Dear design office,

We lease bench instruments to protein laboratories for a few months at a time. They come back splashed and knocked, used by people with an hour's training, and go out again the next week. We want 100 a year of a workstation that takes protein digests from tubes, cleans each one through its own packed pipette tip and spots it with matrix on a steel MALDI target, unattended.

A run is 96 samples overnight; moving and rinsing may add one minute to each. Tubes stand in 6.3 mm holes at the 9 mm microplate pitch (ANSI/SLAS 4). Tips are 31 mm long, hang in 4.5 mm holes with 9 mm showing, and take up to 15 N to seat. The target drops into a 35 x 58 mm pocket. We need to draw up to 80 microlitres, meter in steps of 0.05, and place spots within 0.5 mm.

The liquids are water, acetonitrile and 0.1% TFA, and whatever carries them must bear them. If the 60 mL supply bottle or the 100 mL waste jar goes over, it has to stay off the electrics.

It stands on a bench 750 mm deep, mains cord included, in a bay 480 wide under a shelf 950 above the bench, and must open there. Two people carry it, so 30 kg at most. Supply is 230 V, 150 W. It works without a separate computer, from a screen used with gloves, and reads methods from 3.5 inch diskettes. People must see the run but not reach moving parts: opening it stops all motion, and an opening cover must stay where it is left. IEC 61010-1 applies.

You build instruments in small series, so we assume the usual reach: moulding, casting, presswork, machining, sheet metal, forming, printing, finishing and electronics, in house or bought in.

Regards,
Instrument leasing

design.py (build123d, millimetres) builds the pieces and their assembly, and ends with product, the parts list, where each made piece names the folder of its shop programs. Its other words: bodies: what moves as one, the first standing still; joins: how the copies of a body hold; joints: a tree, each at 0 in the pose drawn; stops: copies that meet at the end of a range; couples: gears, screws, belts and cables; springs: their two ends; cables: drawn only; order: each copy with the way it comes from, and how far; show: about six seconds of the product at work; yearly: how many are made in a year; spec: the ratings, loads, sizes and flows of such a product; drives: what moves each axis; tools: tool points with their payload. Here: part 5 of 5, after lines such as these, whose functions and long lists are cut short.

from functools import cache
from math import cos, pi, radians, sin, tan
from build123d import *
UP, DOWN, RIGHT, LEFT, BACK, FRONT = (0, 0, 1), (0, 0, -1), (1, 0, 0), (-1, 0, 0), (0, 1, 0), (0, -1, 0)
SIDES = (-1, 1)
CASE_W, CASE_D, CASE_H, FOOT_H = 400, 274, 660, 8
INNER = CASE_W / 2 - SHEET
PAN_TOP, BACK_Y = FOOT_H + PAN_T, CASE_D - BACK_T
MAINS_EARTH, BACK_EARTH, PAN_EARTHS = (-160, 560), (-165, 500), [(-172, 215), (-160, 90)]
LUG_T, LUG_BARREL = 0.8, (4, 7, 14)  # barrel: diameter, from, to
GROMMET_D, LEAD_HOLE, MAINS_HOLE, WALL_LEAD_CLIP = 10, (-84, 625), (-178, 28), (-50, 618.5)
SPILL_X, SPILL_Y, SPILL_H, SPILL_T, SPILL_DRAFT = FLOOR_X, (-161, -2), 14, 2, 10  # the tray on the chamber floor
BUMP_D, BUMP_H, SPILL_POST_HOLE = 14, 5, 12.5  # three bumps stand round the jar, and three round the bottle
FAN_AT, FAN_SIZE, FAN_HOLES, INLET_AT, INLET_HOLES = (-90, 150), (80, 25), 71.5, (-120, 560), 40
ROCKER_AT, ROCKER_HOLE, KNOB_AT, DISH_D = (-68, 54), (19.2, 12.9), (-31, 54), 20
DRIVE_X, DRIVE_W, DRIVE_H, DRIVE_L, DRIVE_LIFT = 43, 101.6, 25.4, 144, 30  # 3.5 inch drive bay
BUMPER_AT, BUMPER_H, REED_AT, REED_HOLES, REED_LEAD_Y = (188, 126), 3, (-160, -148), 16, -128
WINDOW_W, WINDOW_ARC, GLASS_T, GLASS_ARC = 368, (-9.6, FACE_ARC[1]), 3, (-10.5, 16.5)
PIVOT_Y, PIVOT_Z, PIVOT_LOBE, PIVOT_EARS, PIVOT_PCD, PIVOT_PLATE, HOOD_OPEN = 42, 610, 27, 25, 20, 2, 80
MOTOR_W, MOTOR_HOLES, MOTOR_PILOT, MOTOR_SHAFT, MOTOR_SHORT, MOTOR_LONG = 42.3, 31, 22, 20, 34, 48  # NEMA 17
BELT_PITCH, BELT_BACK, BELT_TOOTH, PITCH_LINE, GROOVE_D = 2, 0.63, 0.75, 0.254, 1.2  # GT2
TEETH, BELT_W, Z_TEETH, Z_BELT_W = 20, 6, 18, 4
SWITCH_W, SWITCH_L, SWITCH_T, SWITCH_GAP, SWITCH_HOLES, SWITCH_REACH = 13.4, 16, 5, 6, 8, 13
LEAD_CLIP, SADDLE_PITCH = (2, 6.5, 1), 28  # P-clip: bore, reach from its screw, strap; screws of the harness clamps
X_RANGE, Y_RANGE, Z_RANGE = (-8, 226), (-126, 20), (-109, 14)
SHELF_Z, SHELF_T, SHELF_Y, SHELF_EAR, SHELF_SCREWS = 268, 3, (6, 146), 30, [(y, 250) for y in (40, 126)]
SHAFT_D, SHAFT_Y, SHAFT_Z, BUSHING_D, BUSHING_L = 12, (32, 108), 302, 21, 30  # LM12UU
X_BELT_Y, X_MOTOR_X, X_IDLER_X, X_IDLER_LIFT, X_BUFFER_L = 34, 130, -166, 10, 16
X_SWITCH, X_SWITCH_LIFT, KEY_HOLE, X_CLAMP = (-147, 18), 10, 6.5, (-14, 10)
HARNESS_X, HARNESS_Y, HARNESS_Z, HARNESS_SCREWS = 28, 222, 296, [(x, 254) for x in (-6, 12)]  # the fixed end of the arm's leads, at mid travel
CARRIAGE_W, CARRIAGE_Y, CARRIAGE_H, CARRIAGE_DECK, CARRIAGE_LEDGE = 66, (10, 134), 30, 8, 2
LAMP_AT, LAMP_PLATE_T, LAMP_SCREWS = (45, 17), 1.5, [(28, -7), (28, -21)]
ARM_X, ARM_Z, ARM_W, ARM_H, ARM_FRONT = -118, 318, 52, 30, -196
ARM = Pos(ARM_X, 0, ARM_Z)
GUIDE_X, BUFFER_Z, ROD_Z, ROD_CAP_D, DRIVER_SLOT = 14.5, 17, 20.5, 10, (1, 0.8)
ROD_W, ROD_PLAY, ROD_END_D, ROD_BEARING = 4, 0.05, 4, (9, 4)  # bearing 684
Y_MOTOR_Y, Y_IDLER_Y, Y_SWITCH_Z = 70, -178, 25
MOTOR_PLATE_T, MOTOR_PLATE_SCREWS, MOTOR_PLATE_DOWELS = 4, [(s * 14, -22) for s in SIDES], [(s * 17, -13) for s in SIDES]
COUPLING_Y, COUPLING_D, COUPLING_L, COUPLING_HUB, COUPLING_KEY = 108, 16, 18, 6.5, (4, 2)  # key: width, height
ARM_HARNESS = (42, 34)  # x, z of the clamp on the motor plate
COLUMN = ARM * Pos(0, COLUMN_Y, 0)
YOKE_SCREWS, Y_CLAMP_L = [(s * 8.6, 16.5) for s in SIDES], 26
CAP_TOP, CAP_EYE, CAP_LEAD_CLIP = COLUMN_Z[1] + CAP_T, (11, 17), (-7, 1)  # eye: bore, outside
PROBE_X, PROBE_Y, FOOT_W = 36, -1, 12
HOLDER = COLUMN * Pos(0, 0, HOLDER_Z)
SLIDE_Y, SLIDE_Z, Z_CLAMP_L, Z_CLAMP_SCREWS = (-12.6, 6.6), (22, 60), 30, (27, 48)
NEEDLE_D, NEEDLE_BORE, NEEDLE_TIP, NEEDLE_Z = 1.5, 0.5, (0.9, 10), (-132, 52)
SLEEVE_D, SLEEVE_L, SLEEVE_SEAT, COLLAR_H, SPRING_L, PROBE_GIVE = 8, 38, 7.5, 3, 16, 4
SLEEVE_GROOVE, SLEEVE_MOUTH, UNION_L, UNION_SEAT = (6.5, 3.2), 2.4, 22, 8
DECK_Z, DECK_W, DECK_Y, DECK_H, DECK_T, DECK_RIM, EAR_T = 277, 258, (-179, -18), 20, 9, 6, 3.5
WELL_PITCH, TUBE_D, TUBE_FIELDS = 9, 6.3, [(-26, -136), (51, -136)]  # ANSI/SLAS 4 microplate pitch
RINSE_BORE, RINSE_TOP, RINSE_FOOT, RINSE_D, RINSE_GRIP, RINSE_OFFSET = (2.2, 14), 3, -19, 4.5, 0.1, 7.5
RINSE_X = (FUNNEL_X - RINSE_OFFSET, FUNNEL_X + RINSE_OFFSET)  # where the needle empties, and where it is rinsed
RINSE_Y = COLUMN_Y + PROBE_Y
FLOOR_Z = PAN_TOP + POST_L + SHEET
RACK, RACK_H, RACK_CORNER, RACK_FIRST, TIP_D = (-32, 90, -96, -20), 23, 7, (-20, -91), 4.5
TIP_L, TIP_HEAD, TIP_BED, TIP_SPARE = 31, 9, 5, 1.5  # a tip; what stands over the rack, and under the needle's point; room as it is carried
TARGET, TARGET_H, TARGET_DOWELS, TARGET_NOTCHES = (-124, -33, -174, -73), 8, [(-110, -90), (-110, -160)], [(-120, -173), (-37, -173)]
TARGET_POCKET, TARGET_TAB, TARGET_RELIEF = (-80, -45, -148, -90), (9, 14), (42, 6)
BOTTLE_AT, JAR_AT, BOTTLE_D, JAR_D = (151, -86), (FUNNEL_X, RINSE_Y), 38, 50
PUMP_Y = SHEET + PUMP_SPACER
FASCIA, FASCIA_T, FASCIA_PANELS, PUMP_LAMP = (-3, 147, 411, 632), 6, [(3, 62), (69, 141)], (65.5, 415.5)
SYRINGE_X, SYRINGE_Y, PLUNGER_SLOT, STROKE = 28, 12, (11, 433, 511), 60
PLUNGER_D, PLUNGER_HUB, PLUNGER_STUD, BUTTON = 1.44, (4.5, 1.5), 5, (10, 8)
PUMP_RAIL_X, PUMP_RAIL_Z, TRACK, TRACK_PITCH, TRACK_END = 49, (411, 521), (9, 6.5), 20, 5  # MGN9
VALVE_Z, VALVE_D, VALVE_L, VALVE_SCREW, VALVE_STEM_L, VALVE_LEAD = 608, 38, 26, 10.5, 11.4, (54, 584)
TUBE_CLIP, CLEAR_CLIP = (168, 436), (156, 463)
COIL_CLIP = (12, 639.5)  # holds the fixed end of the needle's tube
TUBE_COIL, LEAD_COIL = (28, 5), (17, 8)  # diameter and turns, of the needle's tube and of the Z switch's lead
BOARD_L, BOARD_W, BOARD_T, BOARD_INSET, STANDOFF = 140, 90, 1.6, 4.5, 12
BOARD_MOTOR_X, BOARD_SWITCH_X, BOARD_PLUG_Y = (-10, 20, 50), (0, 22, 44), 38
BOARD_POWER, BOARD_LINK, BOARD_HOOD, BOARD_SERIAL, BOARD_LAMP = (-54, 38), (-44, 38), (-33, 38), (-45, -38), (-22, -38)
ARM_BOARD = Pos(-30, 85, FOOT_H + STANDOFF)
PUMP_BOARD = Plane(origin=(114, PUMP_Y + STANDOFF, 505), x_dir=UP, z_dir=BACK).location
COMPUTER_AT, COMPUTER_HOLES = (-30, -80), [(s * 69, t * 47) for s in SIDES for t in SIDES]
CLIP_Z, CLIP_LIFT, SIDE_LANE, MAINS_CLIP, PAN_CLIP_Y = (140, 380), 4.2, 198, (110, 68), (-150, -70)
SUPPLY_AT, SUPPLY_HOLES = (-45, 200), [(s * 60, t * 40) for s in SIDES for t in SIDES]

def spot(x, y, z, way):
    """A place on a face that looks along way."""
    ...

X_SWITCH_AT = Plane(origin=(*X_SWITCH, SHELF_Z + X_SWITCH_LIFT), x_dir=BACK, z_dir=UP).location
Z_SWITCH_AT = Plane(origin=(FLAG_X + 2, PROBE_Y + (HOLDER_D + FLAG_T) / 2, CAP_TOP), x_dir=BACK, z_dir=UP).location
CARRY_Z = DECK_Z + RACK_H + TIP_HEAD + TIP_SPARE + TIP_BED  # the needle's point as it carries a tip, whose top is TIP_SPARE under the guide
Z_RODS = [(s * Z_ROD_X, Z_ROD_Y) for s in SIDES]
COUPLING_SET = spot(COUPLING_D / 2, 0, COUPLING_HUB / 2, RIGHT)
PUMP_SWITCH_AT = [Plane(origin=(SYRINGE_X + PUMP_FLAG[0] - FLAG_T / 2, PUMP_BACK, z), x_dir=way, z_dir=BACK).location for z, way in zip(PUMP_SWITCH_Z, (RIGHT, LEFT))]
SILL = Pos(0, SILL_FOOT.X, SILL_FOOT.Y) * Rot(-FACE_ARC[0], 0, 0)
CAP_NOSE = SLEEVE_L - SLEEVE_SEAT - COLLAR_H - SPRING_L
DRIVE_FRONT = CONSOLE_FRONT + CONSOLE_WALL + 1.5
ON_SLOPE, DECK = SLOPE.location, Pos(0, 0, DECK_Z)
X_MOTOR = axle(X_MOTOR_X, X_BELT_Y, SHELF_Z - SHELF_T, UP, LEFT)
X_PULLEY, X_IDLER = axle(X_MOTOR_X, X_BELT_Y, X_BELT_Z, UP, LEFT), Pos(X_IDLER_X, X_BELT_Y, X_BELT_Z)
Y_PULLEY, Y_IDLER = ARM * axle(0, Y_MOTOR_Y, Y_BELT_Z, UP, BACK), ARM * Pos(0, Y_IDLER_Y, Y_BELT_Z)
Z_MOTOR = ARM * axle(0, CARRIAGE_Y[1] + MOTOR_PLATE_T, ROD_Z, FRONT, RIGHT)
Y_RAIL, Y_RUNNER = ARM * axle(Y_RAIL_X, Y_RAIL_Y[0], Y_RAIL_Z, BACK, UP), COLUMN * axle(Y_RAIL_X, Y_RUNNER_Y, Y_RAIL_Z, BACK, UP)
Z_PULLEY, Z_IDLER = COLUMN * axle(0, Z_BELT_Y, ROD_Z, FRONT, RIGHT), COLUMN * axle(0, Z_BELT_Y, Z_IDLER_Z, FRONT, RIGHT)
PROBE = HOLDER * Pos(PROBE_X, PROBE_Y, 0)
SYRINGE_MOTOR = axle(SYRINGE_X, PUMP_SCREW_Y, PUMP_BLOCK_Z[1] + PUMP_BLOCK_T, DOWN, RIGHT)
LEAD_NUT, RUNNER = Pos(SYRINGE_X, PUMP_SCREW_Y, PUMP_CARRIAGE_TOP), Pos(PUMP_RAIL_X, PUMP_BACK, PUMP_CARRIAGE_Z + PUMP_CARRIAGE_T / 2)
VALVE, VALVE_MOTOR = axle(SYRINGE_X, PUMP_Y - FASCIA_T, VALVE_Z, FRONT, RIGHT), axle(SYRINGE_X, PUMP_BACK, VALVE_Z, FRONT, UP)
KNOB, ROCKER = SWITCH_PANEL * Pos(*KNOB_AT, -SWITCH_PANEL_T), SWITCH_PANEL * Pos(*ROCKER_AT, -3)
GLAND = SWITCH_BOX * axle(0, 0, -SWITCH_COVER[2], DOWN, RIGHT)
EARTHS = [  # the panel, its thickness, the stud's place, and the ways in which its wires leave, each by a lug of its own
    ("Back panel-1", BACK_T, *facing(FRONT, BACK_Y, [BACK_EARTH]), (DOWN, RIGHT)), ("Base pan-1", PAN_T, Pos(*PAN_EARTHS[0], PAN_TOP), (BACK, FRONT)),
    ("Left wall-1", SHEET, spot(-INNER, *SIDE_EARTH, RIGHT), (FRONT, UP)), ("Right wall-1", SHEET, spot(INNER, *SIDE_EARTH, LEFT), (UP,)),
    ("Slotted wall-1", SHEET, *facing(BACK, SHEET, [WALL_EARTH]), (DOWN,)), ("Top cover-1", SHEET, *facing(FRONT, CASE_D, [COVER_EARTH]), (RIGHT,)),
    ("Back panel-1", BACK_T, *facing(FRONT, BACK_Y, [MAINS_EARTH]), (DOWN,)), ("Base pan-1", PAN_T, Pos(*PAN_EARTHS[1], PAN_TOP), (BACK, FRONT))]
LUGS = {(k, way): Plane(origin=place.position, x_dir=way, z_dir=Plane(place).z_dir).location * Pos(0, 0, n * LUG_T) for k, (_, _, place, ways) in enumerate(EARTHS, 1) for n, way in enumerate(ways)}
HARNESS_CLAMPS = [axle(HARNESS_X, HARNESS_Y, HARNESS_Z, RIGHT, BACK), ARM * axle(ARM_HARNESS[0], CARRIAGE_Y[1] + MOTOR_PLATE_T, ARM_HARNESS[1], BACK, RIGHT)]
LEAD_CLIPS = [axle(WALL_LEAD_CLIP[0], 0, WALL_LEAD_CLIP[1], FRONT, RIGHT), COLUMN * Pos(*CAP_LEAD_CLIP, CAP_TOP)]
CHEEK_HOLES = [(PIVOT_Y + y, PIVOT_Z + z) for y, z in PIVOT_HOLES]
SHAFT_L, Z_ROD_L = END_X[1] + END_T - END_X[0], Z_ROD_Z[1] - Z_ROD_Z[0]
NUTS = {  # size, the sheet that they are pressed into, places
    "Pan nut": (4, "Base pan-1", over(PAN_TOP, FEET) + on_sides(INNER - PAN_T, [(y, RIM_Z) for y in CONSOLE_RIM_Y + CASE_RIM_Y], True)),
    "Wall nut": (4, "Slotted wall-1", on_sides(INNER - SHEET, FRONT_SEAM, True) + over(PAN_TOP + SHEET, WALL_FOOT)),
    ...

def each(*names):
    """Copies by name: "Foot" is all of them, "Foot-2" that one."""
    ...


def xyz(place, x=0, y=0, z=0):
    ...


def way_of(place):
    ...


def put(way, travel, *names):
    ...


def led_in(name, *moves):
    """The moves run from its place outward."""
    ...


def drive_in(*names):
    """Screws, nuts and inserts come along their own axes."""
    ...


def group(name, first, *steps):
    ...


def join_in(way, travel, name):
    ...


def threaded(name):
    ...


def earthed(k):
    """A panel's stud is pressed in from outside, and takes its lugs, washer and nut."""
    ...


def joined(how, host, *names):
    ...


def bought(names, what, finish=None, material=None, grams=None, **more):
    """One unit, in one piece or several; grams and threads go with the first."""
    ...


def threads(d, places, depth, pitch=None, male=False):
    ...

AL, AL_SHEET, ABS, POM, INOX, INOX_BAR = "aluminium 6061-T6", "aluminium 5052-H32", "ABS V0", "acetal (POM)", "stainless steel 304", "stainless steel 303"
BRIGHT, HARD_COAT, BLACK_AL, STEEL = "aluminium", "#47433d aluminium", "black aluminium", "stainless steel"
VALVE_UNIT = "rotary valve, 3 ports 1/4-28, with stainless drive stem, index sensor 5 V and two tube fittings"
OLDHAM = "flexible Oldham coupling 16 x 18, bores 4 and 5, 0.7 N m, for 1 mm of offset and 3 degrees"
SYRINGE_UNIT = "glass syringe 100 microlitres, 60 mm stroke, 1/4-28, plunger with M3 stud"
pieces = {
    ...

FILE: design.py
    **bought("Coupling", OLDHAM, BRIGHT, "aluminium", threads=threads(3, [COUPLING_SET], (COUPLING_D - ROD_END_D) / 2)), **bought("Coupling disc", OLDHAM, "black plastic", POM),
    **bought("Coupling hub", OLDHAM, BRIGHT, "aluminium", threads=threads(3, [COUPLING_SET], (COUPLING_D - 5) / 2)),
    **bought("Home switch", "slotted optical home switch 5 V, NPN, with lead and plug", "black plastic", "PBT", 3),
    **bought("Probe thumb screw", "thumb screw M3 x 8 with a knurled plastic head", "#d8d4c4 plastic", "stainless steel", 1, threads=threads(3, [Pos()], 8, male=True)),
    **bought("Plunger magnet", "ring magnet 8 x 3 x 2, NdFeB N42, nickel-plated, 9 N pull", "chrome", "steel", 0.7),
    **bought("Valve", VALVE_UNIT, "#d8d0b8 plastic", "PCTFE", 50, threads=threads(6.35, [spot(0, -VALVE_D / 2, PUMP_Y - FASCIA_T - SYRINGE_Y, FRONT)], 6, 0.907)),
    **bought("Valve stem", VALVE_UNIT, STEEL, "stainless steel"), **bought("Valve plug", VALVE_UNIT, "white plastic", "PTFE"),
    **bought("Syringe barrel", SYRINGE_UNIT, "clear", "glass", 12, threads=threads(6.35, [Pos(0, 0, 6)], 6, 0.907, True)),
    **bought("Syringe plunger", SYRINGE_UNIT, STEEL, "stainless steel", threads=threads(3, [Pos(0, 0, -PLUNGER_HUB[1])], PLUNGER_STUD, male=True)),
    **bought("Knob", "push-on knob 9 x 14 for a 4 mm shaft", "black plastic", "ABS"), **bought("Hood stop", "spacer 4.3 x 10 x 8", "zinc steel", "steel"),
    **bought("Stop buffer", "rubber buffer 10 x 16 x 7", "black rubber", "rubber"),
    **bought("Cable clip", "self-adhesive flat cable clip 18 mm", "white plastic", "PA6"), **bought("Tube clip", "self-adhesive tube clip", "black plastic", "PA6"),
    **bought("Clear tube clip", "self-adhesive tube clip", "clear", "PA6"),
    **bought("Vial", "reagent vial 5 mL with pierced cap", "white plastic", "PP", prop=True),
    **bought("Reservoir bottle", "bottle 60 mL with pierced cap", "#dcd9c4 plastic", "HDPE", prop=True), **bought("Waste jar", "jar 100 mL", "white plastic", "HDPE", prop=True),
}

bodies = {
    "frame": each("Base pan"),
    "hood": each("Hood skin", "Brow strip", "Hood sill", "Right cheek", "Left cheek", "Hood band", "Handle", "Window", "Handle insert", "Handle screw", "Hood magnet",
                 "Pivot shaft", "Right pivot shaft", "Pivot sleeve", "Pivot plate", "Cheek screw"),
    "arm": each("Carriage", "Ball bushing", "X clamp", "X clamp screw", "Lamp plate", "Lamp plate screw", "Lamp-1", "Arm channel", "Channel screw", "Arm cover", "Arm cover screw",
                "End block", "End block screw", "Root block", "Rod block", "Root block screw", "Motor plate", "Motor plate screw", "Motor plate dowel", "Y rail", "Y rail screw", "Y buffer", "Rear buffer", "Y belt",
                "Harness clamp-2", "Harness clamp screw-3", "Harness clamp screw-4",
                "Arm motor", "Y motor screw", "Z motor screw", "Idler core-2", "Y idler screw", "Y idler nut", "Home switch-2", "Y switch screw", "Rod bearing outer-1", "Rod bearing outer-2"),
    "column": each("Slider", "Y runner block", "Y runner screw", "Y clamp", "Y clamp screw", "Pulley bearing outer", "Post dowel", "Column foot", "Column foot screw", "Column", "Column screw",
                   "Z rod", "Z buffer", "Idler block", "Idler block set screw", "Z idler pin", "Z idler core", "Z belt", "Column cap", "Column cap screw", "Home switch-3", "Z switch screw",
                   "Lead clip-2", "Lead clip screw-2", "Guide foot", "Guide foot screw", "Needle guide"),
    "holder": each("Z slide", "Z clamp", "Z clamp screw", "Probe holder", "Holder screw", "Z flag", "Z flag screw", "Probe insert", "Probe thumb screw", "Probe sleeve", "Probe cap", "Probe spring"),
    "needle": each("Needle", "Needle collar", "Tube union"),
    "x rotor": each("Strong rotor-1", "Belt pulley-1", "X pulley set screw"),
    "x idler": each("Idler wheel-1"),
    "y rotor": each("Arm rotor-1", "Belt pulley-2", "Y pulley set screw"),
    "y idler": each("Idler wheel-2"),
    "z rotor": each("Arm rotor-2", "Coupling", "Coupling disc", "Coupling hub", "Coupling set screw", "Drive rod", "Rod cap", "Rod bearing inner-1", "Rod bearing inner-2"),
    "z pulley": each("Z pulley", "Pulley bearing inner"),
    "z idler": each("Z idler wheel"),
    "plunger": each("Pump carriage", "Pump runner", "Runner screw", "Lead nut", "Lead nut screw", "Flag", "Pump flag screw", "Syringe plunger", "Plunger button", "Plunger magnet"),
    "lead screw": each("Lead screw", "Rod bearing inner-3"),
    "valve plug": each("Valve stem", "Valve plug", "Strong rotor-2"),
    "knob": each("Knob", "Contrast shaft"),
}

joins = [
    *[join for name, (_, sheet, _) in NUTS.items() for join in joined("press", sheet, name)],
    *[[stud, sheet, "press"] for stud, (sheet, *_) in zip(each("Earth stud"), EARTHS)],
    *joined("press", "Left wall-1", "Ledge pin-1", "Ledge pin-2"), *joined("press", "Right wall-1", "Ledge pin-3", "Ledge pin-4"),
    *joined("press", "Base pan-1", "Pan standoff"), *joined("press", "Pump plate-1", "Pump standoff"),
    *joined("press", "Switch panel-1", "Mains switch"),  # it snaps in by catches of its own
    *joined("press", "Handle-1", "Handle insert"), *joined("press", "Pump fascia-1", "Fascia insert"), *joined("press", "Probe holder-1", "Probe insert"),  # knurled and set hot
    *joined("press", "Contrast shaft-1", "Knob"), *joined("press", "Mains inlet-1", "Cord connector"),  # pushed on by hand, and held by a spring and by the contacts
    *joined("glue", "Console-1", "Switch panel", "Panel frame"), *joined("glue", "Panel frame-1", "Front panel", "Rear panel"), *joined("glue", "Switch panel-1", "Switch cover"),  # solvent cement
    *joined("glue", "Hood skin-1", "Left cheek", "Right cheek", "Window", "Brow strip"), *joined("glue", "Brow strip-1", "Left cheek", "Right cheek"), *joined("glue", "Hood band-1", "Left cheek", "Right cheek"),
    *joined("glue", "Hood sill-1", "Hood skin", "Left cheek", "Right cheek", "Hood band", "Window"),
    *joined("glue", "Hood sill-1", "Hood magnet"), *joined("glue", "Pump carriage-1", "Plunger magnet"), *joined("glue", "Lamp plate-1", "Lamp-1"), *joined("glue", "Pump fascia-1", "Lamp-2"),  # epoxy
    *[[sleeve, "Left cheek-1" if k < len(CHEEK_HOLES) else "Right cheek-1", "glue"] for k, sleeve in enumerate(each("Pivot sleeve"))],
    *joined("glue", "Console-1", "Hood bumper"), *joined("glue", "Slotted wall-1", "Tube clip"), *joined("glue", "Pump frame-1", "Clear tube clip"),  # self-adhesive
    *joined("glue", "Base pan-1", "Cable clip-1", "Cable clip-2", "Console washer"), *joined("glue", "Left wall-1", "Cable clip-3", "Cable clip-4", "Cable clip-5"),
    *joined("glue", "Right wall-1", "Cable clip-6", "Cable clip-7"), *joined("glue", "Panel frame-1", "Bezel gasket"), *joined("glue", "Bezel-1", "Screen gasket"),
    *joined("glue", "Carriage-1", "Ball bushing"), *joined("glue", "Column foot-1", "Z rod"), *joined("glue", "Drive rod-1", "Rod cap"),  # retaining compound
    *joined("glue", "End block-1", "Rod bearing outer-1"), *joined("glue", "Rod block-1", "Rod bearing outer-2"), *joined("glue", "Pump foot-1", "Rod bearing outer-3"),
    *joined("glue", "Needle-1", "Needle collar"), *joined("glue", "Z pulley-1", "Pulley bearing inner"),
    *joined("press", "Slider-1", "Post dowel"), *joined("press", "Carriage-1", "Motor plate dowel"), *joined("press", "Tip rack-1", "Rack peg"),
    *joined("press", "Z idler pin-1", "Idler block", "Z idler core"), *joined("press", "Deck-1", "Deck dowel", "Nest pin"),  # the pins are m6
    *joined("press", "X shaft-1", "X buffer"),
    *joined("press", "Z rod-2", "Z buffer"), *joined("press", "Pump foot-1", "Pump buffer-1"), *joined("press", "Pump head-1", "Pump buffer-2"),
    *joined("press", "Hood stop-1", "Stop buffer-1"), *joined("press", "Hood stop-2", "Stop buffer-2"),
    *joined("press", "Deck-1", "Well seal"), *joined("press", "Well seal-1", "Drain well"), *joined("press", "Drain well-1", "Rinse well"),
    *joined("crimp", "Needle-1", "Tube union"),  # its nut swages a ferrule onto the needle
    *joined("magnet", "Plunger magnet-1", "Plunger button"),
    *joined("press", "Lead screw-1", "Rod bearing inner-3"),  # a push fit, in which the screw's far end can float
    *joined("rests", "Deck-1", "Tip rack", "Target holder", "Vial"), *joined("rests", "Chamber floor-1", "Spill tray"), *joined("rests", "Spill tray-1", "Reservoir bottle", "Waste jar"),
]


def joint(name, kind, on, moves, place, axis=None, **more):
    return {"name": name, "type": kind, "on": on, "moves": moves, "at": xyz(place), "axis": list(axis or way_of(place)), **more}


joints = [
    joint("hood", "hinge", "frame", "hood", Pos(0, PIVOT_Y, PIVOT_Z), LEFT, range=[0, HOOD_OPEN], holds_by=["Pivot shaft-1", "Friction pivot-1"]),
    joint("X", "slide", "frame", "arm", Pos(ARM_X, SHAFT_Y[0], SHAFT_Z), RIGHT, range=X_RANGE),
    joint("Y", "slide", "arm", "column", Y_RUNNER * Pos(0, TRACK[1] / 2, 0), BACK, range=Y_RANGE),
    joint("Z", "slide", "column", "holder", HOLDER * Pos(*Z_RODS[1], sum(SLIDE_Z) / 2), UP, range=Z_RANGE),
    joint("probe spring", "slide", "holder", "needle", PROBE * Pos(0, 0, SLEEVE_SEAT), UP, range=[0, PROBE_GIVE]),
    joint("syringe", "slide", "frame", "plunger", RUNNER * Pos(0, TRACK[1] / 2, 0), UP, range=[-STROKE, 0]),
    joint("valve", "hinge", "frame", "valve plug", VALVE, range=[0, 90]),
    joint("contrast", "hinge", "frame", "knob", KNOB, holds_by=["Contrast shaft-1", "Contrast potentiometer-1"]),
    joint("X motor", "hinge", "frame", "x rotor", X_PULLEY), joint("X idler", "hinge", "frame", "x idler", X_IDLER),
    joint("Y motor", "hinge", "arm", "y rotor", Y_PULLEY), joint("Y idler", "hinge", "arm", "y idler", Y_IDLER),
    joint("Z motor", "hinge", "arm", "z rotor", Z_MOTOR), joint("Z pulley", "hinge", "column", "z pulley", Z_PULLEY), joint("Z idler", "hinge", "column", "z idler", Z_IDLER),
    joint("syringe motor", "hinge", "frame", "lead screw", SYRINGE_MOTOR),
]
TURN, Z_TURN = (360 / (n * BELT_PITCH) for n in (TEETH, Z_TEETH))  # degrees a millimetre
couples = [
    {"follows": "X motor", "drive": "X", "ratio": TURN, "between": ["Belt pulley-1", "X clamp-1"], "belt": "X belt-1"},
    {"follows": "X idler", "drive": "X motor", "between": ["Idler wheel-1", "Belt pulley-1"], "belt": "X belt-1"},
    {"follows": "Y motor", "drive": "Y", "ratio": TURN, "between": ["Belt pulley-2", "Y clamp-1"], "belt": "Y belt-1"},
    {"follows": "Y idler", "drive": "Y motor", "between": ["Idler wheel-2", "Belt pulley-2"], "belt": "Y belt-1"},
    {"follows": "Z pulley", "drive": "Z", "ratio": Z_TURN, "between": ["Z pulley-1", "Z clamp-1"], "belt": "Z belt-1"},
    {"follows": "Z idler", "drive": "Z pulley", "between": ["Z idler wheel-1", "Z pulley-1"], "belt": "Z belt-1"},
    {"follows": "Z motor", "drive": "Z pulley", "ratio": 1, "between": ["Drive rod-1", "Z pulley-1"]},  # no gears: the pulley slides on the square rod and turns with it
    {"follows": "syringe motor", "drive": "syringe", "ratio": 180, "between": ["Lead screw-1", "Lead nut-1"], "unit": True},
]

FITTED_LATER = each("Y clamp", "Y clamp screw", "Guide foot", "Guide foot screw", "Needle guide", "Probe thumb screw", "Probe sleeve", "Probe cap", "Probe spring")
COLUMN_GROUP = [copy for body in ("column", "holder", "z pulley", "z idler") for copy in bodies[body] if copy not in FITTED_LATER]
order = [
    {"put": each("Base pan")}, *drive_in("Pan nut"), put(DOWN, 15, "Pan standoff"), *earthed(2), *earthed(8), put(UP, 5, "Cable clip-1", "Cable clip-2"),
    put(DOWN, 10, "Foot"), *drive_in("Foot screw"),
    put(UP, 45, "Power supply", "Computer", "Driver board-1", "Diskette spacer"), put(UP, 30, "Diskette drive"),
    *drive_in("Supply screw", "Computer screw", "Arm board screw", "Diskette screw"), put(UP, 15, "Deck post-1", "Deck post-2"), *drive_in("Post foot screw"),
    group("wall", "Slotted wall", *drive_in("Wall nut", "Lead clip nut"), *earthed(5), put(FRONT, 20, "Deck bracket", "Grommet-1", "Grommet-3", "Edge strip", "Tube clip", "Lead clip-1"),
          *drive_in("Bracket screw", "Bracket top screw", "Lead clip screw-1")),
    join_in(UP, 60, "wall"), *drive_in("Wall foot screw"),
    group("floor", "Chamber floor", *drive_in("Floor nut", "Reed nut"), put(UP, 10, "Hood switch", "Grommet-2", "Grommet-4"), *drive_in("Reed screw")),
    join_in(UP, 40, "floor"), *drive_in("Floor screw", "Post stud"), put(UP, 20, "Spill tray"), put(UP, 20, "Deck post-3", "Deck post-4"),
    group("left side", "Left wall", *drive_in("Left wall nut"), *earthed(3), put(LEFT, 10, "Ledge pin-1", "Ledge pin-2"), put(RIGHT, 5, "Cable clip-3", "Cable clip-4", "Cable clip-5"),
          put(RIGHT, 30, "Friction pivot-1", "Pivot shaft-1"), *drive_in("Pivot screw-1", "Pivot screw-2")),
    group("right side", "Right wall", *drive_in("Right wall nut"), *earthed(4), put(RIGHT, 10, "Ledge pin-3", "Ledge pin-4"), put(LEFT, 5, "Cable clip-6", "Cable clip-7"),
          put(LEFT, 30, "Right friction pivot", "Right pivot shaft"), *drive_in("Pivot screw-3", "Pivot screw-4")),
    join_in(LEFT, 40, "left side"), join_in(RIGHT, 40, "right side"), *drive_in("Front seam screw"),
    # the X drive with the root of the arm, built on its shelf
    group("x motor", "Strong motor-1, Strong rotor-1", put(UP, 20, "Belt pulley-1"), *drive_in("X pulley set screw")),
    group("y motor", "Arm motor-1, Arm rotor-1", put(UP, 20, "Belt pulley-2"), *drive_in("Y pulley set screw")),
    group("z motor", "Motor plate", put(BACK, 25, "Arm motor-2", "Arm rotor-2"), *drive_in("Z motor screw"), put(BACK, 8, "Harness clamp-2"), *drive_in("Harness clamp screw-3", "Harness clamp screw-4")),
    group("harness", "Harness bracket", *drive_in("Harness nut"), put(RIGHT, 8, "Harness clamp-1"), *drive_in("Harness clamp screw-1", "Harness clamp screw-2")),
    group("root block", "Root block", put(FRONT, 10, "Home switch-2", "Rear buffer"), *drive_in("Y switch screw")),
    group("rod block", "Rod block", put(FRONT, 8, "Rod bearing outer-2", "Rod bearing inner-2")),
    group("channel", "Arm channel", join_in(UP, 30, "root block"), join_in(UP, 30, "rod block"), *drive_in("Root block screw")),
    group("carriage", "Carriage", put(BACK, 6, "Motor plate dowel"), put(LEFT, 35, "Ball bushing-1"), put(RIGHT, 55, "Ball bushing-2", "Ball bushing-3"), join_in(DOWN, 50, "y motor"), *drive_in("Y motor screw"),
          put(FRONT, 10, "Lamp plate"), *drive_in("Lamp plate screw"), put(BACK, 10, "Lamp-1"),
          put(LEFT, SHAFT_L, "X shaft"), put(LEFT, 30, "X buffer-1"), put(RIGHT, 30, "X buffer-2"), put(LEFT, 12, "End plate-1"), put(RIGHT, 12, "End plate-2")),
    group("drive", "Drive shelf", *drive_in("Shelf nut", "X idler nut"), join_in(DOWN, 30, "x motor"), *drive_in("X motor washer", "X motor screw"), put(UP, 12, "X idler spacer", "X switch spacer"), put(UP, 8, "Home switch-1"),
          put(UP, 12, "Idler core-1", "Idler wheel-1"), *drive_in("X idler screw", "X switch screw"), join_in(UP, 60, "carriage"), *drive_in("End plate screw", "Shaft set screw"),
          threaded("X belt"), led_in("X clamp", (0, 0, -8.5), (0, -35, 0)), *drive_in("X clamp screw"),
          join_in(UP, 30, "channel"), *drive_in("Channel screw"), put(UP, 20, "Coupling", "Coupling disc", "Coupling hub"), join_in(BACK, 25, "z motor"), *drive_in("Motor plate screw"),
          join_in(BACK, 10, "harness"), *drive_in("Harness bracket screw")),
    join_in(BACK, 480, "drive"), *drive_in("Shelf screw"),  # it slides in on the ledge pins
    # the column, built on its slider
    group("z pulley", "Z pulley", put(FRONT, 6, "Pulley bearing outer-1", "Pulley bearing inner-1"), put(BACK, 6, "Pulley bearing outer-2", "Pulley bearing inner-2")),
    group("column foot", "Column foot", put(UP, 20, "Z rod")),
    group("idler block", "Idler block", put(BACK, 10, "Z idler pin"), put(BACK, 10, "Z idler core", "Z idler wheel")),
    group("holder", "Probe holder", put(FRONT, 6, "Probe insert")),
    group("column", "Slider", put(LEFT, 10, "Y rail", "Y runner block"), put(RIGHT, 38, "Y runner screw"), join_in(BACK, 29, "z pulley"), put(UP, 6, "Post dowel"),
          join_in(UP, 15, "column foot"), put(UP, 215, "Column foot screw"), put(UP, 195, "Z buffer-1"), put(UP, 80, "Z slide"), put(UP, 28, "Z buffer-2"),
          join_in(UP, 25, "idler block"), threaded("Z belt"), put(BACK, 25, "Z clamp"), put(BACK, 30, "Z clamp screw"), put(UP, 215, "Column"), *drive_in("Column screw"),
          put(UP, 8, "Column cap"), *drive_in("Column cap screw"), put(BACK, 35, "Idler block set screw"), join_in(RIGHT, 20, "holder"), *drive_in("Holder screw"),
          put(BACK, 20, "Z flag"), put(BACK, 20, "Z flag screw"), put(UP, 25, "Home switch-3", "Lead clip-2"), *drive_in("Z switch screw", "Lead clip screw-2")),
    # the rest of the arm, from the front
    join_in(FRONT, 220, "column"), *drive_in("Y rail screw"), put(UP, 30, "Idler core-2", "Idler wheel-2"), *drive_in("Y idler screw"), put(DOWN, 6, "Y idler nut"),
    threaded("Y belt"), put(UP, 30, "Y clamp") | {"aside": dict.fromkeys(COLUMN_GROUP, [0, -Y_CLAMP_L, 0])}, led_in("Y clamp screw", (0, 19.5, 0), (0, 0, 30)),
    put(FRONT, 320, "Drive rod"),
    group("end block", "End block", put(BACK, 8, "Rod bearing outer-1", "Rod bearing inner-1"), put(BACK, 8, "Y buffer")),
    join_in(FRONT, 24, "end block"), *drive_in("End block screw", "Coupling set screw"), put(FRONT, 8, "Rod cap"),
    group("guide foot", "Guide foot", put(DOWN, 10, "Needle guide")), join_in(DOWN, 35, "guide foot"), *drive_in("Guide foot screw"),
    put(FRONT, 210, "Arm cover"), *drive_in("Arm cover screw"),
    # the probe
    group("needle", "Needle", put(UP, 48, "Needle collar")),
    group("probe", "Probe sleeve", join_in(UP, 175, "needle"), put(UP, 45, "Probe spring"), put(UP, 28, "Probe cap"), put(UP, 10, "Tube union")),
    join_in(UP, 172, "probe"), put(FRONT, 10, "Probe thumb screw"),
    # the pump
    group("pump foot", "Pump foot", put(UP, 8, "Rod bearing outer-3", "Rod bearing inner-3"), put(UP, 8, "Pump buffer-1")),
    group("pump carriage", "Pump carriage", put(DOWN, 5, "Plunger magnet"), put(UP, 25, "Lead nut"), *drive_in("Lead nut screw"), put(LEFT, 5, "Flag"), *drive_in("Pump flag screw")),
    group("syringe drive", "Pump head", put(UP, 130, "Syringe motor", "Lead screw"), *drive_in("Syringe motor screw"), put(DOWN, 8, "Pump buffer-2"),
          join_in(DOWN, 115, "pump carriage"), join_in(DOWN, 12, "pump foot")),
    group("fascia", "Pump fascia", *drive_in("Fascia insert"), put(BACK, 8, "Lamp-2")),
    group("valve", "Valve, Valve stem, Valve plug", put(DOWN, 10, "Syringe barrel")), group("plunger", "Syringe plunger", put(DOWN, 8, "Plunger button")),
    group("pump", "Pump plate", put(FRONT, 15, "Pump standoff"), put(BACK, 10, "Home switch-4", "Home switch-5"), *drive_in("Pump switch screw"),
          put(BACK, 12, "Pump rail", "Pump runner"), *drive_in("Pump rail screw"), join_in(BACK, 25, "syringe drive"), *drive_in("Runner screw", "Pump block screw"),
          put(FRONT, 10, "Drip tray"), *drive_in("Drip tray screw"), put(BACK, 25, "Strong motor-2", "Strong rotor-2"), *drive_in("Valve motor screw"),
          join_in(FRONT, 20, "fascia"), *drive_in("Fascia screw"), join_in(FRONT, 15, "valve"), *drive_in("Valve screw"),
          {"put": ["@plunger"], "path": [[0, 0, -87], [15, 0, 0], [0, 0, 10], [0, -30, 0]]}, put(FRONT, 10, "Pump spacer"), *drive_in("Pump plate screw"),
          put(BACK, 10, "Driver board-2"), *drive_in("Pump board screw")),
    join_in(BACK, 280, "pump"), put(FRONT, 5, "Pump frame"), *drive_in("Frame screw"), put(FRONT, 5, "Clear tube clip"),
    # the deck
    put(FRONT, 190, "Deck rail"), *drive_in("Rail screw"), put(UP, 35, "Post screw"), put(UP, 3, "Deck shim"),
    group("drain", "Drain well", put(UP, 8, "Well seal"), put(UP, 26, "Rinse well")),
    group("deck", "Deck", join_in(DOWN, 20, "drain"), put(UP, 10, "Deck dowel", "Nest pin", "Target clip"), *drive_in("Clip screw")),
    group("rack", "Tip rack", put(DOWN, 6, "Rack peg")),
    join_in(FRONT, 170, "deck"), *drive_in("Deck screw"), join_in(UP, 8, "rack"), put(UP, 8, "Target holder"), put(UP, 35, "Vial"),
    put(DOWN, 15, "Gutter"), *drive_in("Gutter washer", "Gutter screw"),
    led_in("Waste jar", (0, 0, BUMP_H + 0.5), (0, -70, 0), (0, 0, 10), (0, -80, 0)), led_in("Reservoir bottle", (0, 0, SPILL_H), (12, 0, 0), (0, -110, 0)),
    # console, covers and hood
    group("screen", "Bezel", put(way_of(ON_SLOPE * Rot(180, 0, 0)), 10, "Screen gasket"), put(way_of(ON_SLOPE * Rot(180, 0, 0)), 15, "Screen", "Screen glass"), *drive_in("Screen screw")),
    group("switch cover", "Switch cover", put(way_of(KNOB), 38, "Gland nut"), put(way_of(GLAND), 10, "Gland")),
    group("switch panel", "Switch panel", put(way_of(KNOB), 20, "Mains switch"), join_in(way_of(GLAND), 20, "switch cover"), put(way_of(KNOB * Rot(180, 0, 0)), 16, "Contrast potentiometer", "Contrast shaft"),
          put(way_of(KNOB), 14, "Contrast nut"), put(way_of(KNOB), 10, "Knob")),
    group("console", "Console", put(way_of(ON_SLOPE * Rot(180, 0, 0)), 140, "Panel frame"), join_in(BACK, 25, "switch panel"), put(way_of(ON_SLOPE), 15, "Bezel gasket"),
          join_in(way_of(ON_SLOPE), 20, "screen"), *drive_in("Bezel screw"), put(way_of(ON_SLOPE), 15, "Front panel", "Rear panel", "Hood bumper")),
    *drive_in("Console washer"), join_in(FRONT, 300, "console"), *drive_in("Console screw"),
    group("back", "Back panel", *drive_in("Back nut", "Inlet nut"), *earthed(1), *earthed(7), put(FRONT, 12, "Fan"),
          put(BACK, 50, "Mains inlet"), *drive_in("Inlet screw", "Fan screw"), put(FRONT, 12, "Fan nut")),
    group("cover", "Top cover", *earthed(6)),
    join_in(BACK, 50, "back"), *drive_in("Back seam screw"), join_in(UP, 25, "cover"), *drive_in("Cover screw", "Cover back screw"), put(BACK, 20, "Cord connector"),
    group("handle", "Handle", *drive_in("Handle insert")),
    group("hood", "Hood skin", put(BACK, 80, "Window"), put(way_of(Rot(90 - WINDOW_ARC[0], 0, 0)), 30, "Hood sill"), put(way_of(SILL * Rot(-90, 0, 0)), 10, "Hood magnet"), put(LEFT, 10, "Left cheek"), put(RIGHT, 10, "Right cheek"), put(BACK, 145, "Brow strip"),
          put(way_of(SILL * Rot(90, 0, 0)), 205, "Hood band"), join_in(way_of(SILL * Rot(90, 0, 0)), 10, "handle"), *drive_in("Handle screw")),
    join_in(FRONT, 370, "hood"), *drive_in("Pivot sleeve"), put(LEFT, 5, "Pivot plate-1"), put(RIGHT, 5, "Pivot plate-2"), *drive_in("Cheek screw"),
    put(LEFT, 5, "Hood stop-1"), put(RIGHT, 5, "Hood stop-2"), put(LEFT, 10, "Stop buffer-1"), put(RIGHT, 10, "Stop buffer-2"), *drive_in("Stop screw"),
]


def cable(d, finish, *runs):
    """Each run is a body and the corners of the way on it; between two runs the cable hangs free."""
    through = []
    for body, *corners in runs:
        points = [Vector(p) for p in corners]
        ways = [(b - a).normalized() for a, b in zip(points, points[1:])]
        stations = [(points[0], ways[0])]
        for p, a, b in zip(points[1:], ways, ways[1:]):
            reach = 4 * d * tan(radians(a.get_angle(b)) / 2)
            stations += [(p - a * reach, a), (p + b * reach, b)]
        through += [[body, [round(v, 1) for v in p], [round(v, 3) for v in way]] for p, way in stations + [(points[-1], ways[-1])]]
    return {"d": d, "finish": finish, "through": through}


def lead(d, finish, *corners):
    return cable(d, finish, ("frame", *corners))


def twin(wire, apart):
    """Both wires of a pair."""
    shifted = lambda s: [[body, [round(v + s * a / 2, 2) for v, a in zip(p, apart)], way] for body, p, way in wire["through"]]
    return [wire | {"through": shifted(s), "finish": finish} for s, finish in zip(SIDES, (RED, DARK))]


def plug(board, at, rise):
    """Out of a socket on a driver board."""
    return [xyz(board, *at, z) for z in (BOARD_T + 2, rise)]


def terminal(k, z):
    """Down from z onto one of the supply's terminals."""
    return [(SUPPLY_AT[0] - 92.5, SUPPLY_AT[1] + 36 - 12 * k, high) for high in (z, PAN_TOP + 26)]


def port(x, y, z):
    """Out of a socket of the computer."""
    return [(COMPUTER_AT[0] + x, COMPUTER_AT[1] + y, high) for high in (FOOT_H + STANDOFF + 5, z)]


def side(s, lane, *heights):
    """Along a side wall, through its clips."""
    return [(s * (INNER - CLIP_LIFT), SIDE_LANE + lane, z) for z in heights]


def lug(k, way):
    """The wire's end in its lug on that earth stud, and where it has left the panel."""
    d, _, end = LUG_BARREL
    return [xyz(LUGS[k, way], end + far, 0, d / 2 + high) for far, high in ((0, 0), (16, 4))]


def to_arm(d, socket, rise, lane, low, *corners):
    """Up through the clamp on the shelf's bracket, over in an arch, and down through the clamp on the arm to z = low."""
    start, (x, y, _) = plug(ARM_BOARD, socket, rise), xyz(HARNESS_CLAMPS[0], lane, 0, 2)
    down = [(ARM_HARNESS[0] + lane, CARRIAGE_Y[1] + MOTOR_PLATE_T + 2, z) for z in (ARM_HARNESS[1] + 30, low)]
    return cable(d, "black rubber", ("frame", *start, (x, 160, start[1][2]), (x, y, start[1][2]), (x, y, HARNESS_Z + 70)), ("arm", *[xyz(ARM, *p) for p in (*down, *corners)]))


def coil(d, start, coil_d, turns, corners=4):
    """A lead or tube that is set in a coil, drawn closed; it comes in along x at start, and pays out to the front."""
    (x, y, z), half = start, radians(180 / corners)
    r, angles = coil_d / 2 / cos(half), [(2 * k + 1) * half for k in range(corners * turns)]
    return [(x + r * sin(a), y - 1.25 * d * k / corners, z - coil_d / 2 + r * cos(a)) for k, a in enumerate(angles)]


def to_switch(s):
    """One of the two live wires, from the left wall through a grommet of their own, along the pan and through the gland to the mains switch."""
    (x, z), u = MAINS_HOLE, 1.3 * s
    return [(MAINS_X, 85, MAINS_Z - 2 * s), (x + u, 30, z), (x + u, -15, z), (x + u, -50, PAN_TOP + CLIP_LIFT), (x + u, -190 + u, PAN_TOP + CLIP_LIFT),
            xyz(ROCKER, u, 0, -92 - u), xyz(ROCKER, u, 0, -17)]


INLET_X, INLET_Y, INLET_Z = INLET_AT[0], CASE_D - 45, INLET_AT[1]
MOTOR_SOCKETS, SWITCH_SOCKETS = [(u, BOARD_PLUG_Y) for u in BOARD_MOTOR_X], [(u, -BOARD_PLUG_Y) for u in BOARD_SWITCH_X]
BROWN, BLUE, GREEN, RED, DARK, RIBBON = (f"{colour} rubber" for colour in ("brown", "blue", "green", "red", "black", "grey"))
FLOOR_OF_CORD, MAINS_X, MAINS_Z = 3.5, CLIP_LIFT - INNER, MAINS_CLIP[1]

# Mains, 230 V 2 A, in double-insulated wire: cord, fused inlet, live through the front switch, supply. The switch's two wires lie in one
# sleeve, apart from all others, and are gripped by the gland of its cover. The incoming earth has a stud to itself; from other studs a
# wire goes to each outer panel and to the supply; chamber floor and drive shelf are bonded by their screws, on seats that are masked.
# 24 V 5 A from the supply: both driver boards (fused at 3 A; 1.5 A for the arm, 1 A for the pump) and the fan (0.1 A).
# 5 V 6 A from the supply: the computer, which feeds screen, contrast knob and diskette drive (3.2 A in all).
# Arm board: drivers 1 to 3 run the X, Y and Z motors (1 A a phase); inputs 1 to 3 read their home switches and the lamp socket lights
# the arm's lamp, all on the board's own 5 V. The leads to the arm are high-flex, in one spiral wrap between their two clamps.
# Pump board: drivers 1 and 2 run syringe and valve, inputs 1 and 2 read the plunger's end switches, and input 3 the valve's index
# sensor; the third driver is spare.
# The controller sets each driver's current and reads its stalls. The syringe's glass is guarded by the plunger's magnet, which lets go at 9 N.
# The two hood switches are in series. Either opens a relay and a transistor in series on each board, which cut the 24 V of all drivers; the transistor brings it
# back in 6 ms, at 1.2 A, and the controller sees a contact that has stuck.
# The arm board also reads each hood switch. After switching on and after each opening it holds the switched signal off until it has seen both open and close.
# Their pairs end in the arm board's HOOD socket (Micro-Fit, four-way, latched); the pump board's stays empty. A lead between the two LINK sockets
# (JST PH) carries the switched signal alone, 8 mA. No other plug of the harness goes into either, and an open lead stops the motors.
# Each board takes its commands from an RS-232 port of the computer. No brakes, no encoders, no stop button.
cables = [
    lead(7, DARK, (INLET_X, CASE_D + 14, INLET_Z + 40), (INLET_X, CASE_D + 16, 650), (-88, 295, 676), (-45, 295, 681), (10, 295, 669), (75, 295, 630), (110, 300, 500),
         (110, 310, FLOOR_OF_CORD), (200, 350, FLOOR_OF_CORD)),
    lead(2.5, BROWN, (INLET_X - 8, INLET_Y, INLET_Z + 8), (INLET_X - 8, SIDE_LANE - 5, INLET_Z + 8), *side(-1, -5, INLET_Z + 8, MAINS_Z + 2), *to_switch(-1)),
    lead(2.5, BROWN, *to_switch(1)[::-1], (MAINS_X, 165, MAINS_Z - 2), *terminal(0, MAINS_Z - 2)),
    lead(2.5, BLUE, (INLET_X + 8, INLET_Y, INLET_Z + 8), (INLET_X + 8, SIDE_LANE, INLET_Z + 2), *side(-1, 0, INLET_Z + 2, 84), *terminal(1, 84)),
    lead(2.5, GREEN, (INLET_X, INLET_Y, INLET_Z - 8), (INLET_X, 208, INLET_Z - 8), (MAINS_EARTH[0], 208, INLET_Z - 30), *lug(7, DOWN)[::-1]),
    lead(2.5, GREEN, *lug(1, DOWN), *side(-1, 5, 430, 100), (PAN_EARTHS[0][0], 245, 50), *lug(2, BACK)[::-1]),
    lead(2.5, GREEN, *lug(1, RIGHT), (-144, 258, 540), (-144, 258, 600), *lug(6, RIGHT)[::-1]),
    lead(2.5, GREEN, *lug(2, FRONT), (-160, 186, 76), *terminal(2, 76)),
    lead(2.5, GREEN, *lug(8, BACK), *lug(3, FRONT)[::-1]),
    lead(2.5, GREEN, *lug(8, FRONT), *lug(5, DOWN)[::-1]),
    lead(2.5, GREEN, *lug(3, UP), (-150, 260, 90), (150, 260, 90), *lug(4, UP)[::-1]),
    lead(4, RED, *plug(PUMP_BOARD, BOARD_POWER, 150), *side(1, 6, 425, 60), *terminal(3, 60)),
    lead(4, RED, *plug(ARM_BOARD, BOARD_POWER, 52), *terminal(4, 72)),
    lead(4, RED, *port(-40, 44.5, 56), (-48, 10, 56), (-110, 90, 58), *terminal(5, 58)),
    *twin(lead(1.2, DARK, (FAN_AT[0] - FAN_SIZE[0] / 2, CASE_D - 14, FAN_AT[1] - 30), (-150, CASE_D - 14, FAN_AT[1] - 30), *terminal(6, FAN_AT[1] - 30)), (0, 1.3, 1.3)),
    lead(3, RIBBON, *port(-10, 44.5, 48), (-38, 10, 48), *plug(ARM_BOARD, BOARD_SERIAL, 28)[::-1]),
    lead(3, RIBBON, *port(30, 44.5, 56), (0, 15, 56), (180, 40, 56), *side(1, 1.5, 72, 440), *plug(PUMP_BOARD, BOARD_SERIAL, 100)[::-1]),
    lead(1, RIBBON, *port(-50, -43.5, 85), xyz(ON_SLOPE, -50, 100, -40), xyz(ON_SLOPE, -50, 100, -15)),
    lead(1, RIBBON, *port(40, -43.5, 52), (10, DRIVE_FRONT + DRIVE_L, 52)),

    lead(2, DARK, xyz(KNOB, z=-9), xyz(KNOB, z=-40), xyz(ON_SLOPE, KNOB_AT[0], 36, -15)),
    *twin(lead(1.2, DARK, (REED_AT[0], REED_AT[1] + 4, FLOOR_Z + 2.5), (REED_AT[0], REED_LEAD_Y, FLOOR_Z + 8), (REED_AT[0], REED_LEAD_Y, 92), (-22, -40, 92), (-22, -15, 64), (-22, 25, 64),
         *plug(ARM_BOARD, BOARD_HOOD, 44)[::-1]), (3, 0, 0)),
    *twin(lead(1.2, DARK, (-REED_AT[0], REED_AT[1] + 4, FLOOR_Z + 2.5), (-REED_AT[0], REED_LEAD_Y, FLOOR_Z + 8), (-REED_AT[0], REED_LEAD_Y, 98), (-12, -40, 98), (-12, -15, 68), (-12, 25, 68),
         *plug(ARM_BOARD, (BOARD_HOOD[0], BOARD_HOOD[1] + 3), 48)[::-1]), (3, 0, 0)),  # the socket's second row
    lead(2, DARK, *plug(ARM_BOARD, BOARD_LINK, 96), *side(1, -2, 116, 460), *plug(PUMP_BOARD, BOARD_LINK, 120)[::-1]),
    lead(3.5, DARK, *plug(ARM_BOARD, MOTOR_SOCKETS[0], 201.5), (X_MOTOR_X, 110, 221.5), xyz(X_MOTOR, 0, -MOTOR_W / 2 - 1, 4.5 - MOTOR_LONG)),
    lead(2, DARK, *plug(ARM_BOARD, SWITCH_SOCKETS[0], 110), (-156, 162, 130), (-156, 162, SHELF_Z + 1.5), xyz(X_SWITCH_AT, 0, 9, 1.5 - X_SWITCH_LIFT), xyz(X_SWITCH_AT, 0, 9)),
    to_arm(3.5, MOTOR_SOCKETS[2], 58, -6, 5, (32, 167.5, -22), (0, 167.5, -22), (0, 167.5, ROD_Z - MOTOR_W / 2 - 1)),
    to_arm(3.5, MOTOR_SOCKETS[1], 52, -2, -37.5, (40, Y_MOTOR_Y, -37.5), (MOTOR_W / 2 + 1, Y_MOTOR_Y, -37.5)),
    to_arm(2, SWITCH_SOCKETS[1], 46, 1.5, 7, (32, 110, 7), (32, 45, 7), (32, 35, 56), (0, 16.5, 56), (0, 16.5, Y_SWITCH_Z + SWITCH_L)),
    *twin(to_arm(1.2, BOARD_LAMP, 41, 5, 12, (LAMP_AT[0], 60, LAMP_AT[1]), (LAMP_AT[0], CARRIAGE_Y[0] + 5, LAMP_AT[1])), (1.6, 0, 0)),
    # the Z switch's lead is a retractile cord, 500 long between its two clips
    cable(2, DARK, ("frame", *plug(ARM_BOARD, SWITCH_SOCKETS[2], 84), *side(1, -5, 104, LEAD_HOLE[1] + 15), (LEAD_HOLE[0], 110, LEAD_HOLE[1]), (LEAD_HOLE[0], -12, LEAD_HOLE[1]),
                    (WALL_LEAD_CLIP[0] - 9, -2, LEAD_HOLE[1]), *coil(2, (WALL_LEAD_CLIP[0] + 14, -2, LEAD_HOLE[1]), *LEAD_COIL)),
          ("column", *[xyz(LEAD_CLIPS[1], x, LEAD_CLIP[1], z) for x, z in ((-13, 30), (-13, 2))], xyz(COLUMN * Z_SWITCH_AT, 0, SWITCH_L, 2))),
    lead(3.5, DARK, *plug(PUMP_BOARD, MOTOR_SOCKETS[0], 68), xyz(SYRINGE_MOTOR, 0, -50, 4.5 - MOTOR_SHORT), xyz(SYRINGE_MOTOR, 0, -MOTOR_W / 2 - 1, 4.5 - MOTOR_SHORT)),
    lead(3.5, DARK, *plug(PUMP_BOARD, MOTOR_SOCKETS[1], 35.5), xyz(VALVE_MOTOR, 0, -60, 4.5 - MOTOR_LONG), xyz(VALVE_MOTOR, 0, -MOTOR_W / 2 - 1, 4.5 - MOTOR_LONG)),
    lead(2, DARK, *plug(PUMP_BOARD, SWITCH_SOCKETS[2], 26), (VALVE_LEAD[0], 70, VALVE_LEAD[1]), (VALVE_LEAD[0], 16, VALVE_LEAD[1]), xyz(VALVE * Rot(0, 0, -43), VALVE_D / 2, 0, 10)),
    lead(2, DARK, *plug(PUMP_BOARD, SWITCH_SOCKETS[0], 48), (60, 92, 392), (-2.5, 60, 392), xyz(PUMP_SWITCH_AT[0], 0, SWITCH_L + 14, 2.5), xyz(PUMP_SWITCH_AT[0], 0, SWITCH_L, 2.5)),
    lead(2, DARK, *plug(PUMP_BOARD, SWITCH_SOCKETS[1], 52), (-8, 96, 530), xyz(PUMP_SWITCH_AT[1], 0, SWITCH_L + 20, 2.5), xyz(PUMP_SWITCH_AT[1], 0, SWITCH_L, 2.5)),
    *twin(lead(1.2, DARK, *plug(PUMP_BOARD, BOARD_LAMP, 26), (PUMP_LAMP[0], 70, PUMP_LAMP[1]), (PUMP_LAMP[0], PUMP_Y + 2, PUMP_LAMP[1])), (0, 0, 2.5)),
    # PTFE tubes 1/16 inch: from the valve to the needle, with 440 set in a coil that pulls with under 0.3 N, and from the reservoir to the valve
    cable(1.6, "white plastic", ("frame", (SYRINGE_X - 30, SYRINGE_Y, VALVE_Z), (-9.5, SYRINGE_Y, VALVE_Z), (-9.5, -8, VALVE_Z), (-9.5, -8, COIL_CLIP[1]), *coil(1.6, (COIL_CLIP[0] + 20, -8, COIL_CLIP[1]), *TUBE_COIL, corners=8)),
          ("column", *[xyz(COLUMN, PROBE_X, PROBE_Y, CAP_TOP + z) for z in (10, -10)]), ("needle", xyz(PROBE, z=NEEDLE_Z[1] + 22), xyz(PROBE, z=NEEDLE_Z[1] + UNION_L - 2 * UNION_SEAT))),
    lead(1.6, "white plastic", (SYRINGE_X + 30, SYRINGE_Y, VALVE_Z), (140, SYRINGE_Y, VALVE_Z), (140, SYRINGE_Y, 530), (144, -8, 505), (CLEAR_CLIP[0], -8, 482), (CLEAR_CLIP[0], -8, 454),
         (TUBE_CLIP[0], -6, 446), (TUBE_CLIP[0], -6, 420),
         (185, -16, 386), (190, -60, 362), (190, -84, 330), (184, -99, 295), (172, -96, 255), (*BOTTLE_AT, 228), (*BOTTLE_AT, FLOOR_Z + SPILL_T + 4)),
]

NEEDLE_POINT = xyz(PROBE, z=NEEDLE_Z[0])


def visit(x, y):
    """The X and Y moves that bring the needle over a place on the deck."""
    return {"X": x - NEEDLE_POINT[0], "Y": y - NEEDLE_POINT[1]}


def dip(z):
    return {"Z": z - NEEDLE_POINT[2]}


LAST_TIP = visit(RACK_FIRST[0] + 11 * WELL_PITCH, RACK_FIRST[1] + 7 * WELL_PITCH)
CARRY, TIP_SEATED = dip(CARRY_Z), dip(DECK_Z + RACK_H + TIP_HEAD - TIP_L + TIP_BED - PROBE_GIVE / 2)

product = {
    "name": "MALDI spotting robot for protein digests",
    "yearly": 100,
    "pieces": pieces,
    "bodies": bodies,
    "joins": joins,
    "joints": joints,
    "couples": couples,
    "stops": [{"joint": "hood", "at": 0, "between": ["Right cheek-1", "Hood bumper-2"]}, {"joint": "hood", "at": HOOD_OPEN, "between": ["Right cheek-1", "Stop buffer-2"]},
              {"joint": "probe spring", "at": 0, "between": ["Needle collar-1", "Probe sleeve-1"]}, {"joint": "probe spring", "at": PROBE_GIVE, "between": ["Needle collar-1", "Probe cap-1"]}],
    "springs": [{"copy": "Probe spring-1", "from": ["needle", xyz(PROBE, z=SLEEVE_SEAT + COLLAR_H)], "to": ["holder", xyz(PROBE, z=SLEEVE_L - CAP_NOSE)]}],
    # rated is what the motor gives at that speed, through the pulley or the screw: half of its holding torque, two thirds on the slow valve
    "drives": [{"joint": "X", "by": ["Strong motor-1", "Strong rotor-1"], "rated": 35, "peak": 55, "speed": 250},
               {"joint": "Y", "by": ["Arm motor-1", "Arm rotor-1"], "rated": 22, "peak": 35, "speed": 250},
               {"joint": "Z", "by": ["Arm motor-2", "Arm rotor-2"], "rated": 24, "peak": 38, "speed": 127},
               {"joint": "syringe", "by": ["Syringe motor-1", "Lead screw-1"], "rated": 120, "peak": 200, "speed": 30},
               {"joint": "valve", "by": ["Strong motor-2", "Strong rotor-2"], "rated": 0.3, "peak": 0.4, "speed": 360}],
    "tools": [{"on": "Needle-1", "at": NEEDLE_POINT, "payload_kg": 0.05}],
    "cables": cables,
    "order": order,
    "show": [{"move": move, "seconds": seconds} for move, seconds in (
        ({"hood": 60}, 0.8), ({"hood": 0}, 0.7),
        (LAST_TIP, 0.8), (TIP_SEATED, 0.45), (CARRY, 0.3),  # takes a tip
        (visit(TUBE_FIELDS[1][0] + 7 * WELL_PITCH, TUBE_FIELDS[1][1]), 0.45), (dip(DECK_Z - 10), 0.4), ({"syringe": -6}, 0.25), (CARRY, 0.4),  # draws 10 microlitres into it
        (visit(sum(TARGET_POCKET[:2]) / 2, -125), 0.75), (dip(DECK_Z + TARGET_H + TIP_BED), 0.25), ({"syringe": -5.4}, 0.15), (CARRY, 0.25),  # spots one
        (visit(RINSE_X[0], RINSE_Y), 0.35), (dip(DECK_Z - DECK_T), 0.4), ({"syringe": 0}, 0.2), (CARRY | {"valve": 90}, 0.35),  # puts the rest down the drain
        (LAST_TIP | {"syringe": -20}, 0.7), ({"Z": Z_RANGE[1], "syringe": -28}, 0.3),  # strips the tip over its hole
        (visit(RINSE_X[1], RINSE_Y) | {"syringe": -44}, 0.6), (dip(DECK_Z - DECK_T + RINSE_TOP - RINSE_BORE[1] + 2) | {"syringe": -STROKE}, 0.7), ({"valve": 0}, 0.25), ({"syringe": 0}, 2),  # rinses
        ({"Z": 0}, 0.55), ({"X": 0}, 0.2))],
    "spec": {"grams": 24700, "size": [406, 610, 660], "volts": 230, "watts": 150, "loads": [{"on": "Needle-1", "newtons": 15, "way": list(UP), "at": NEEDLE_POINT}]},
}
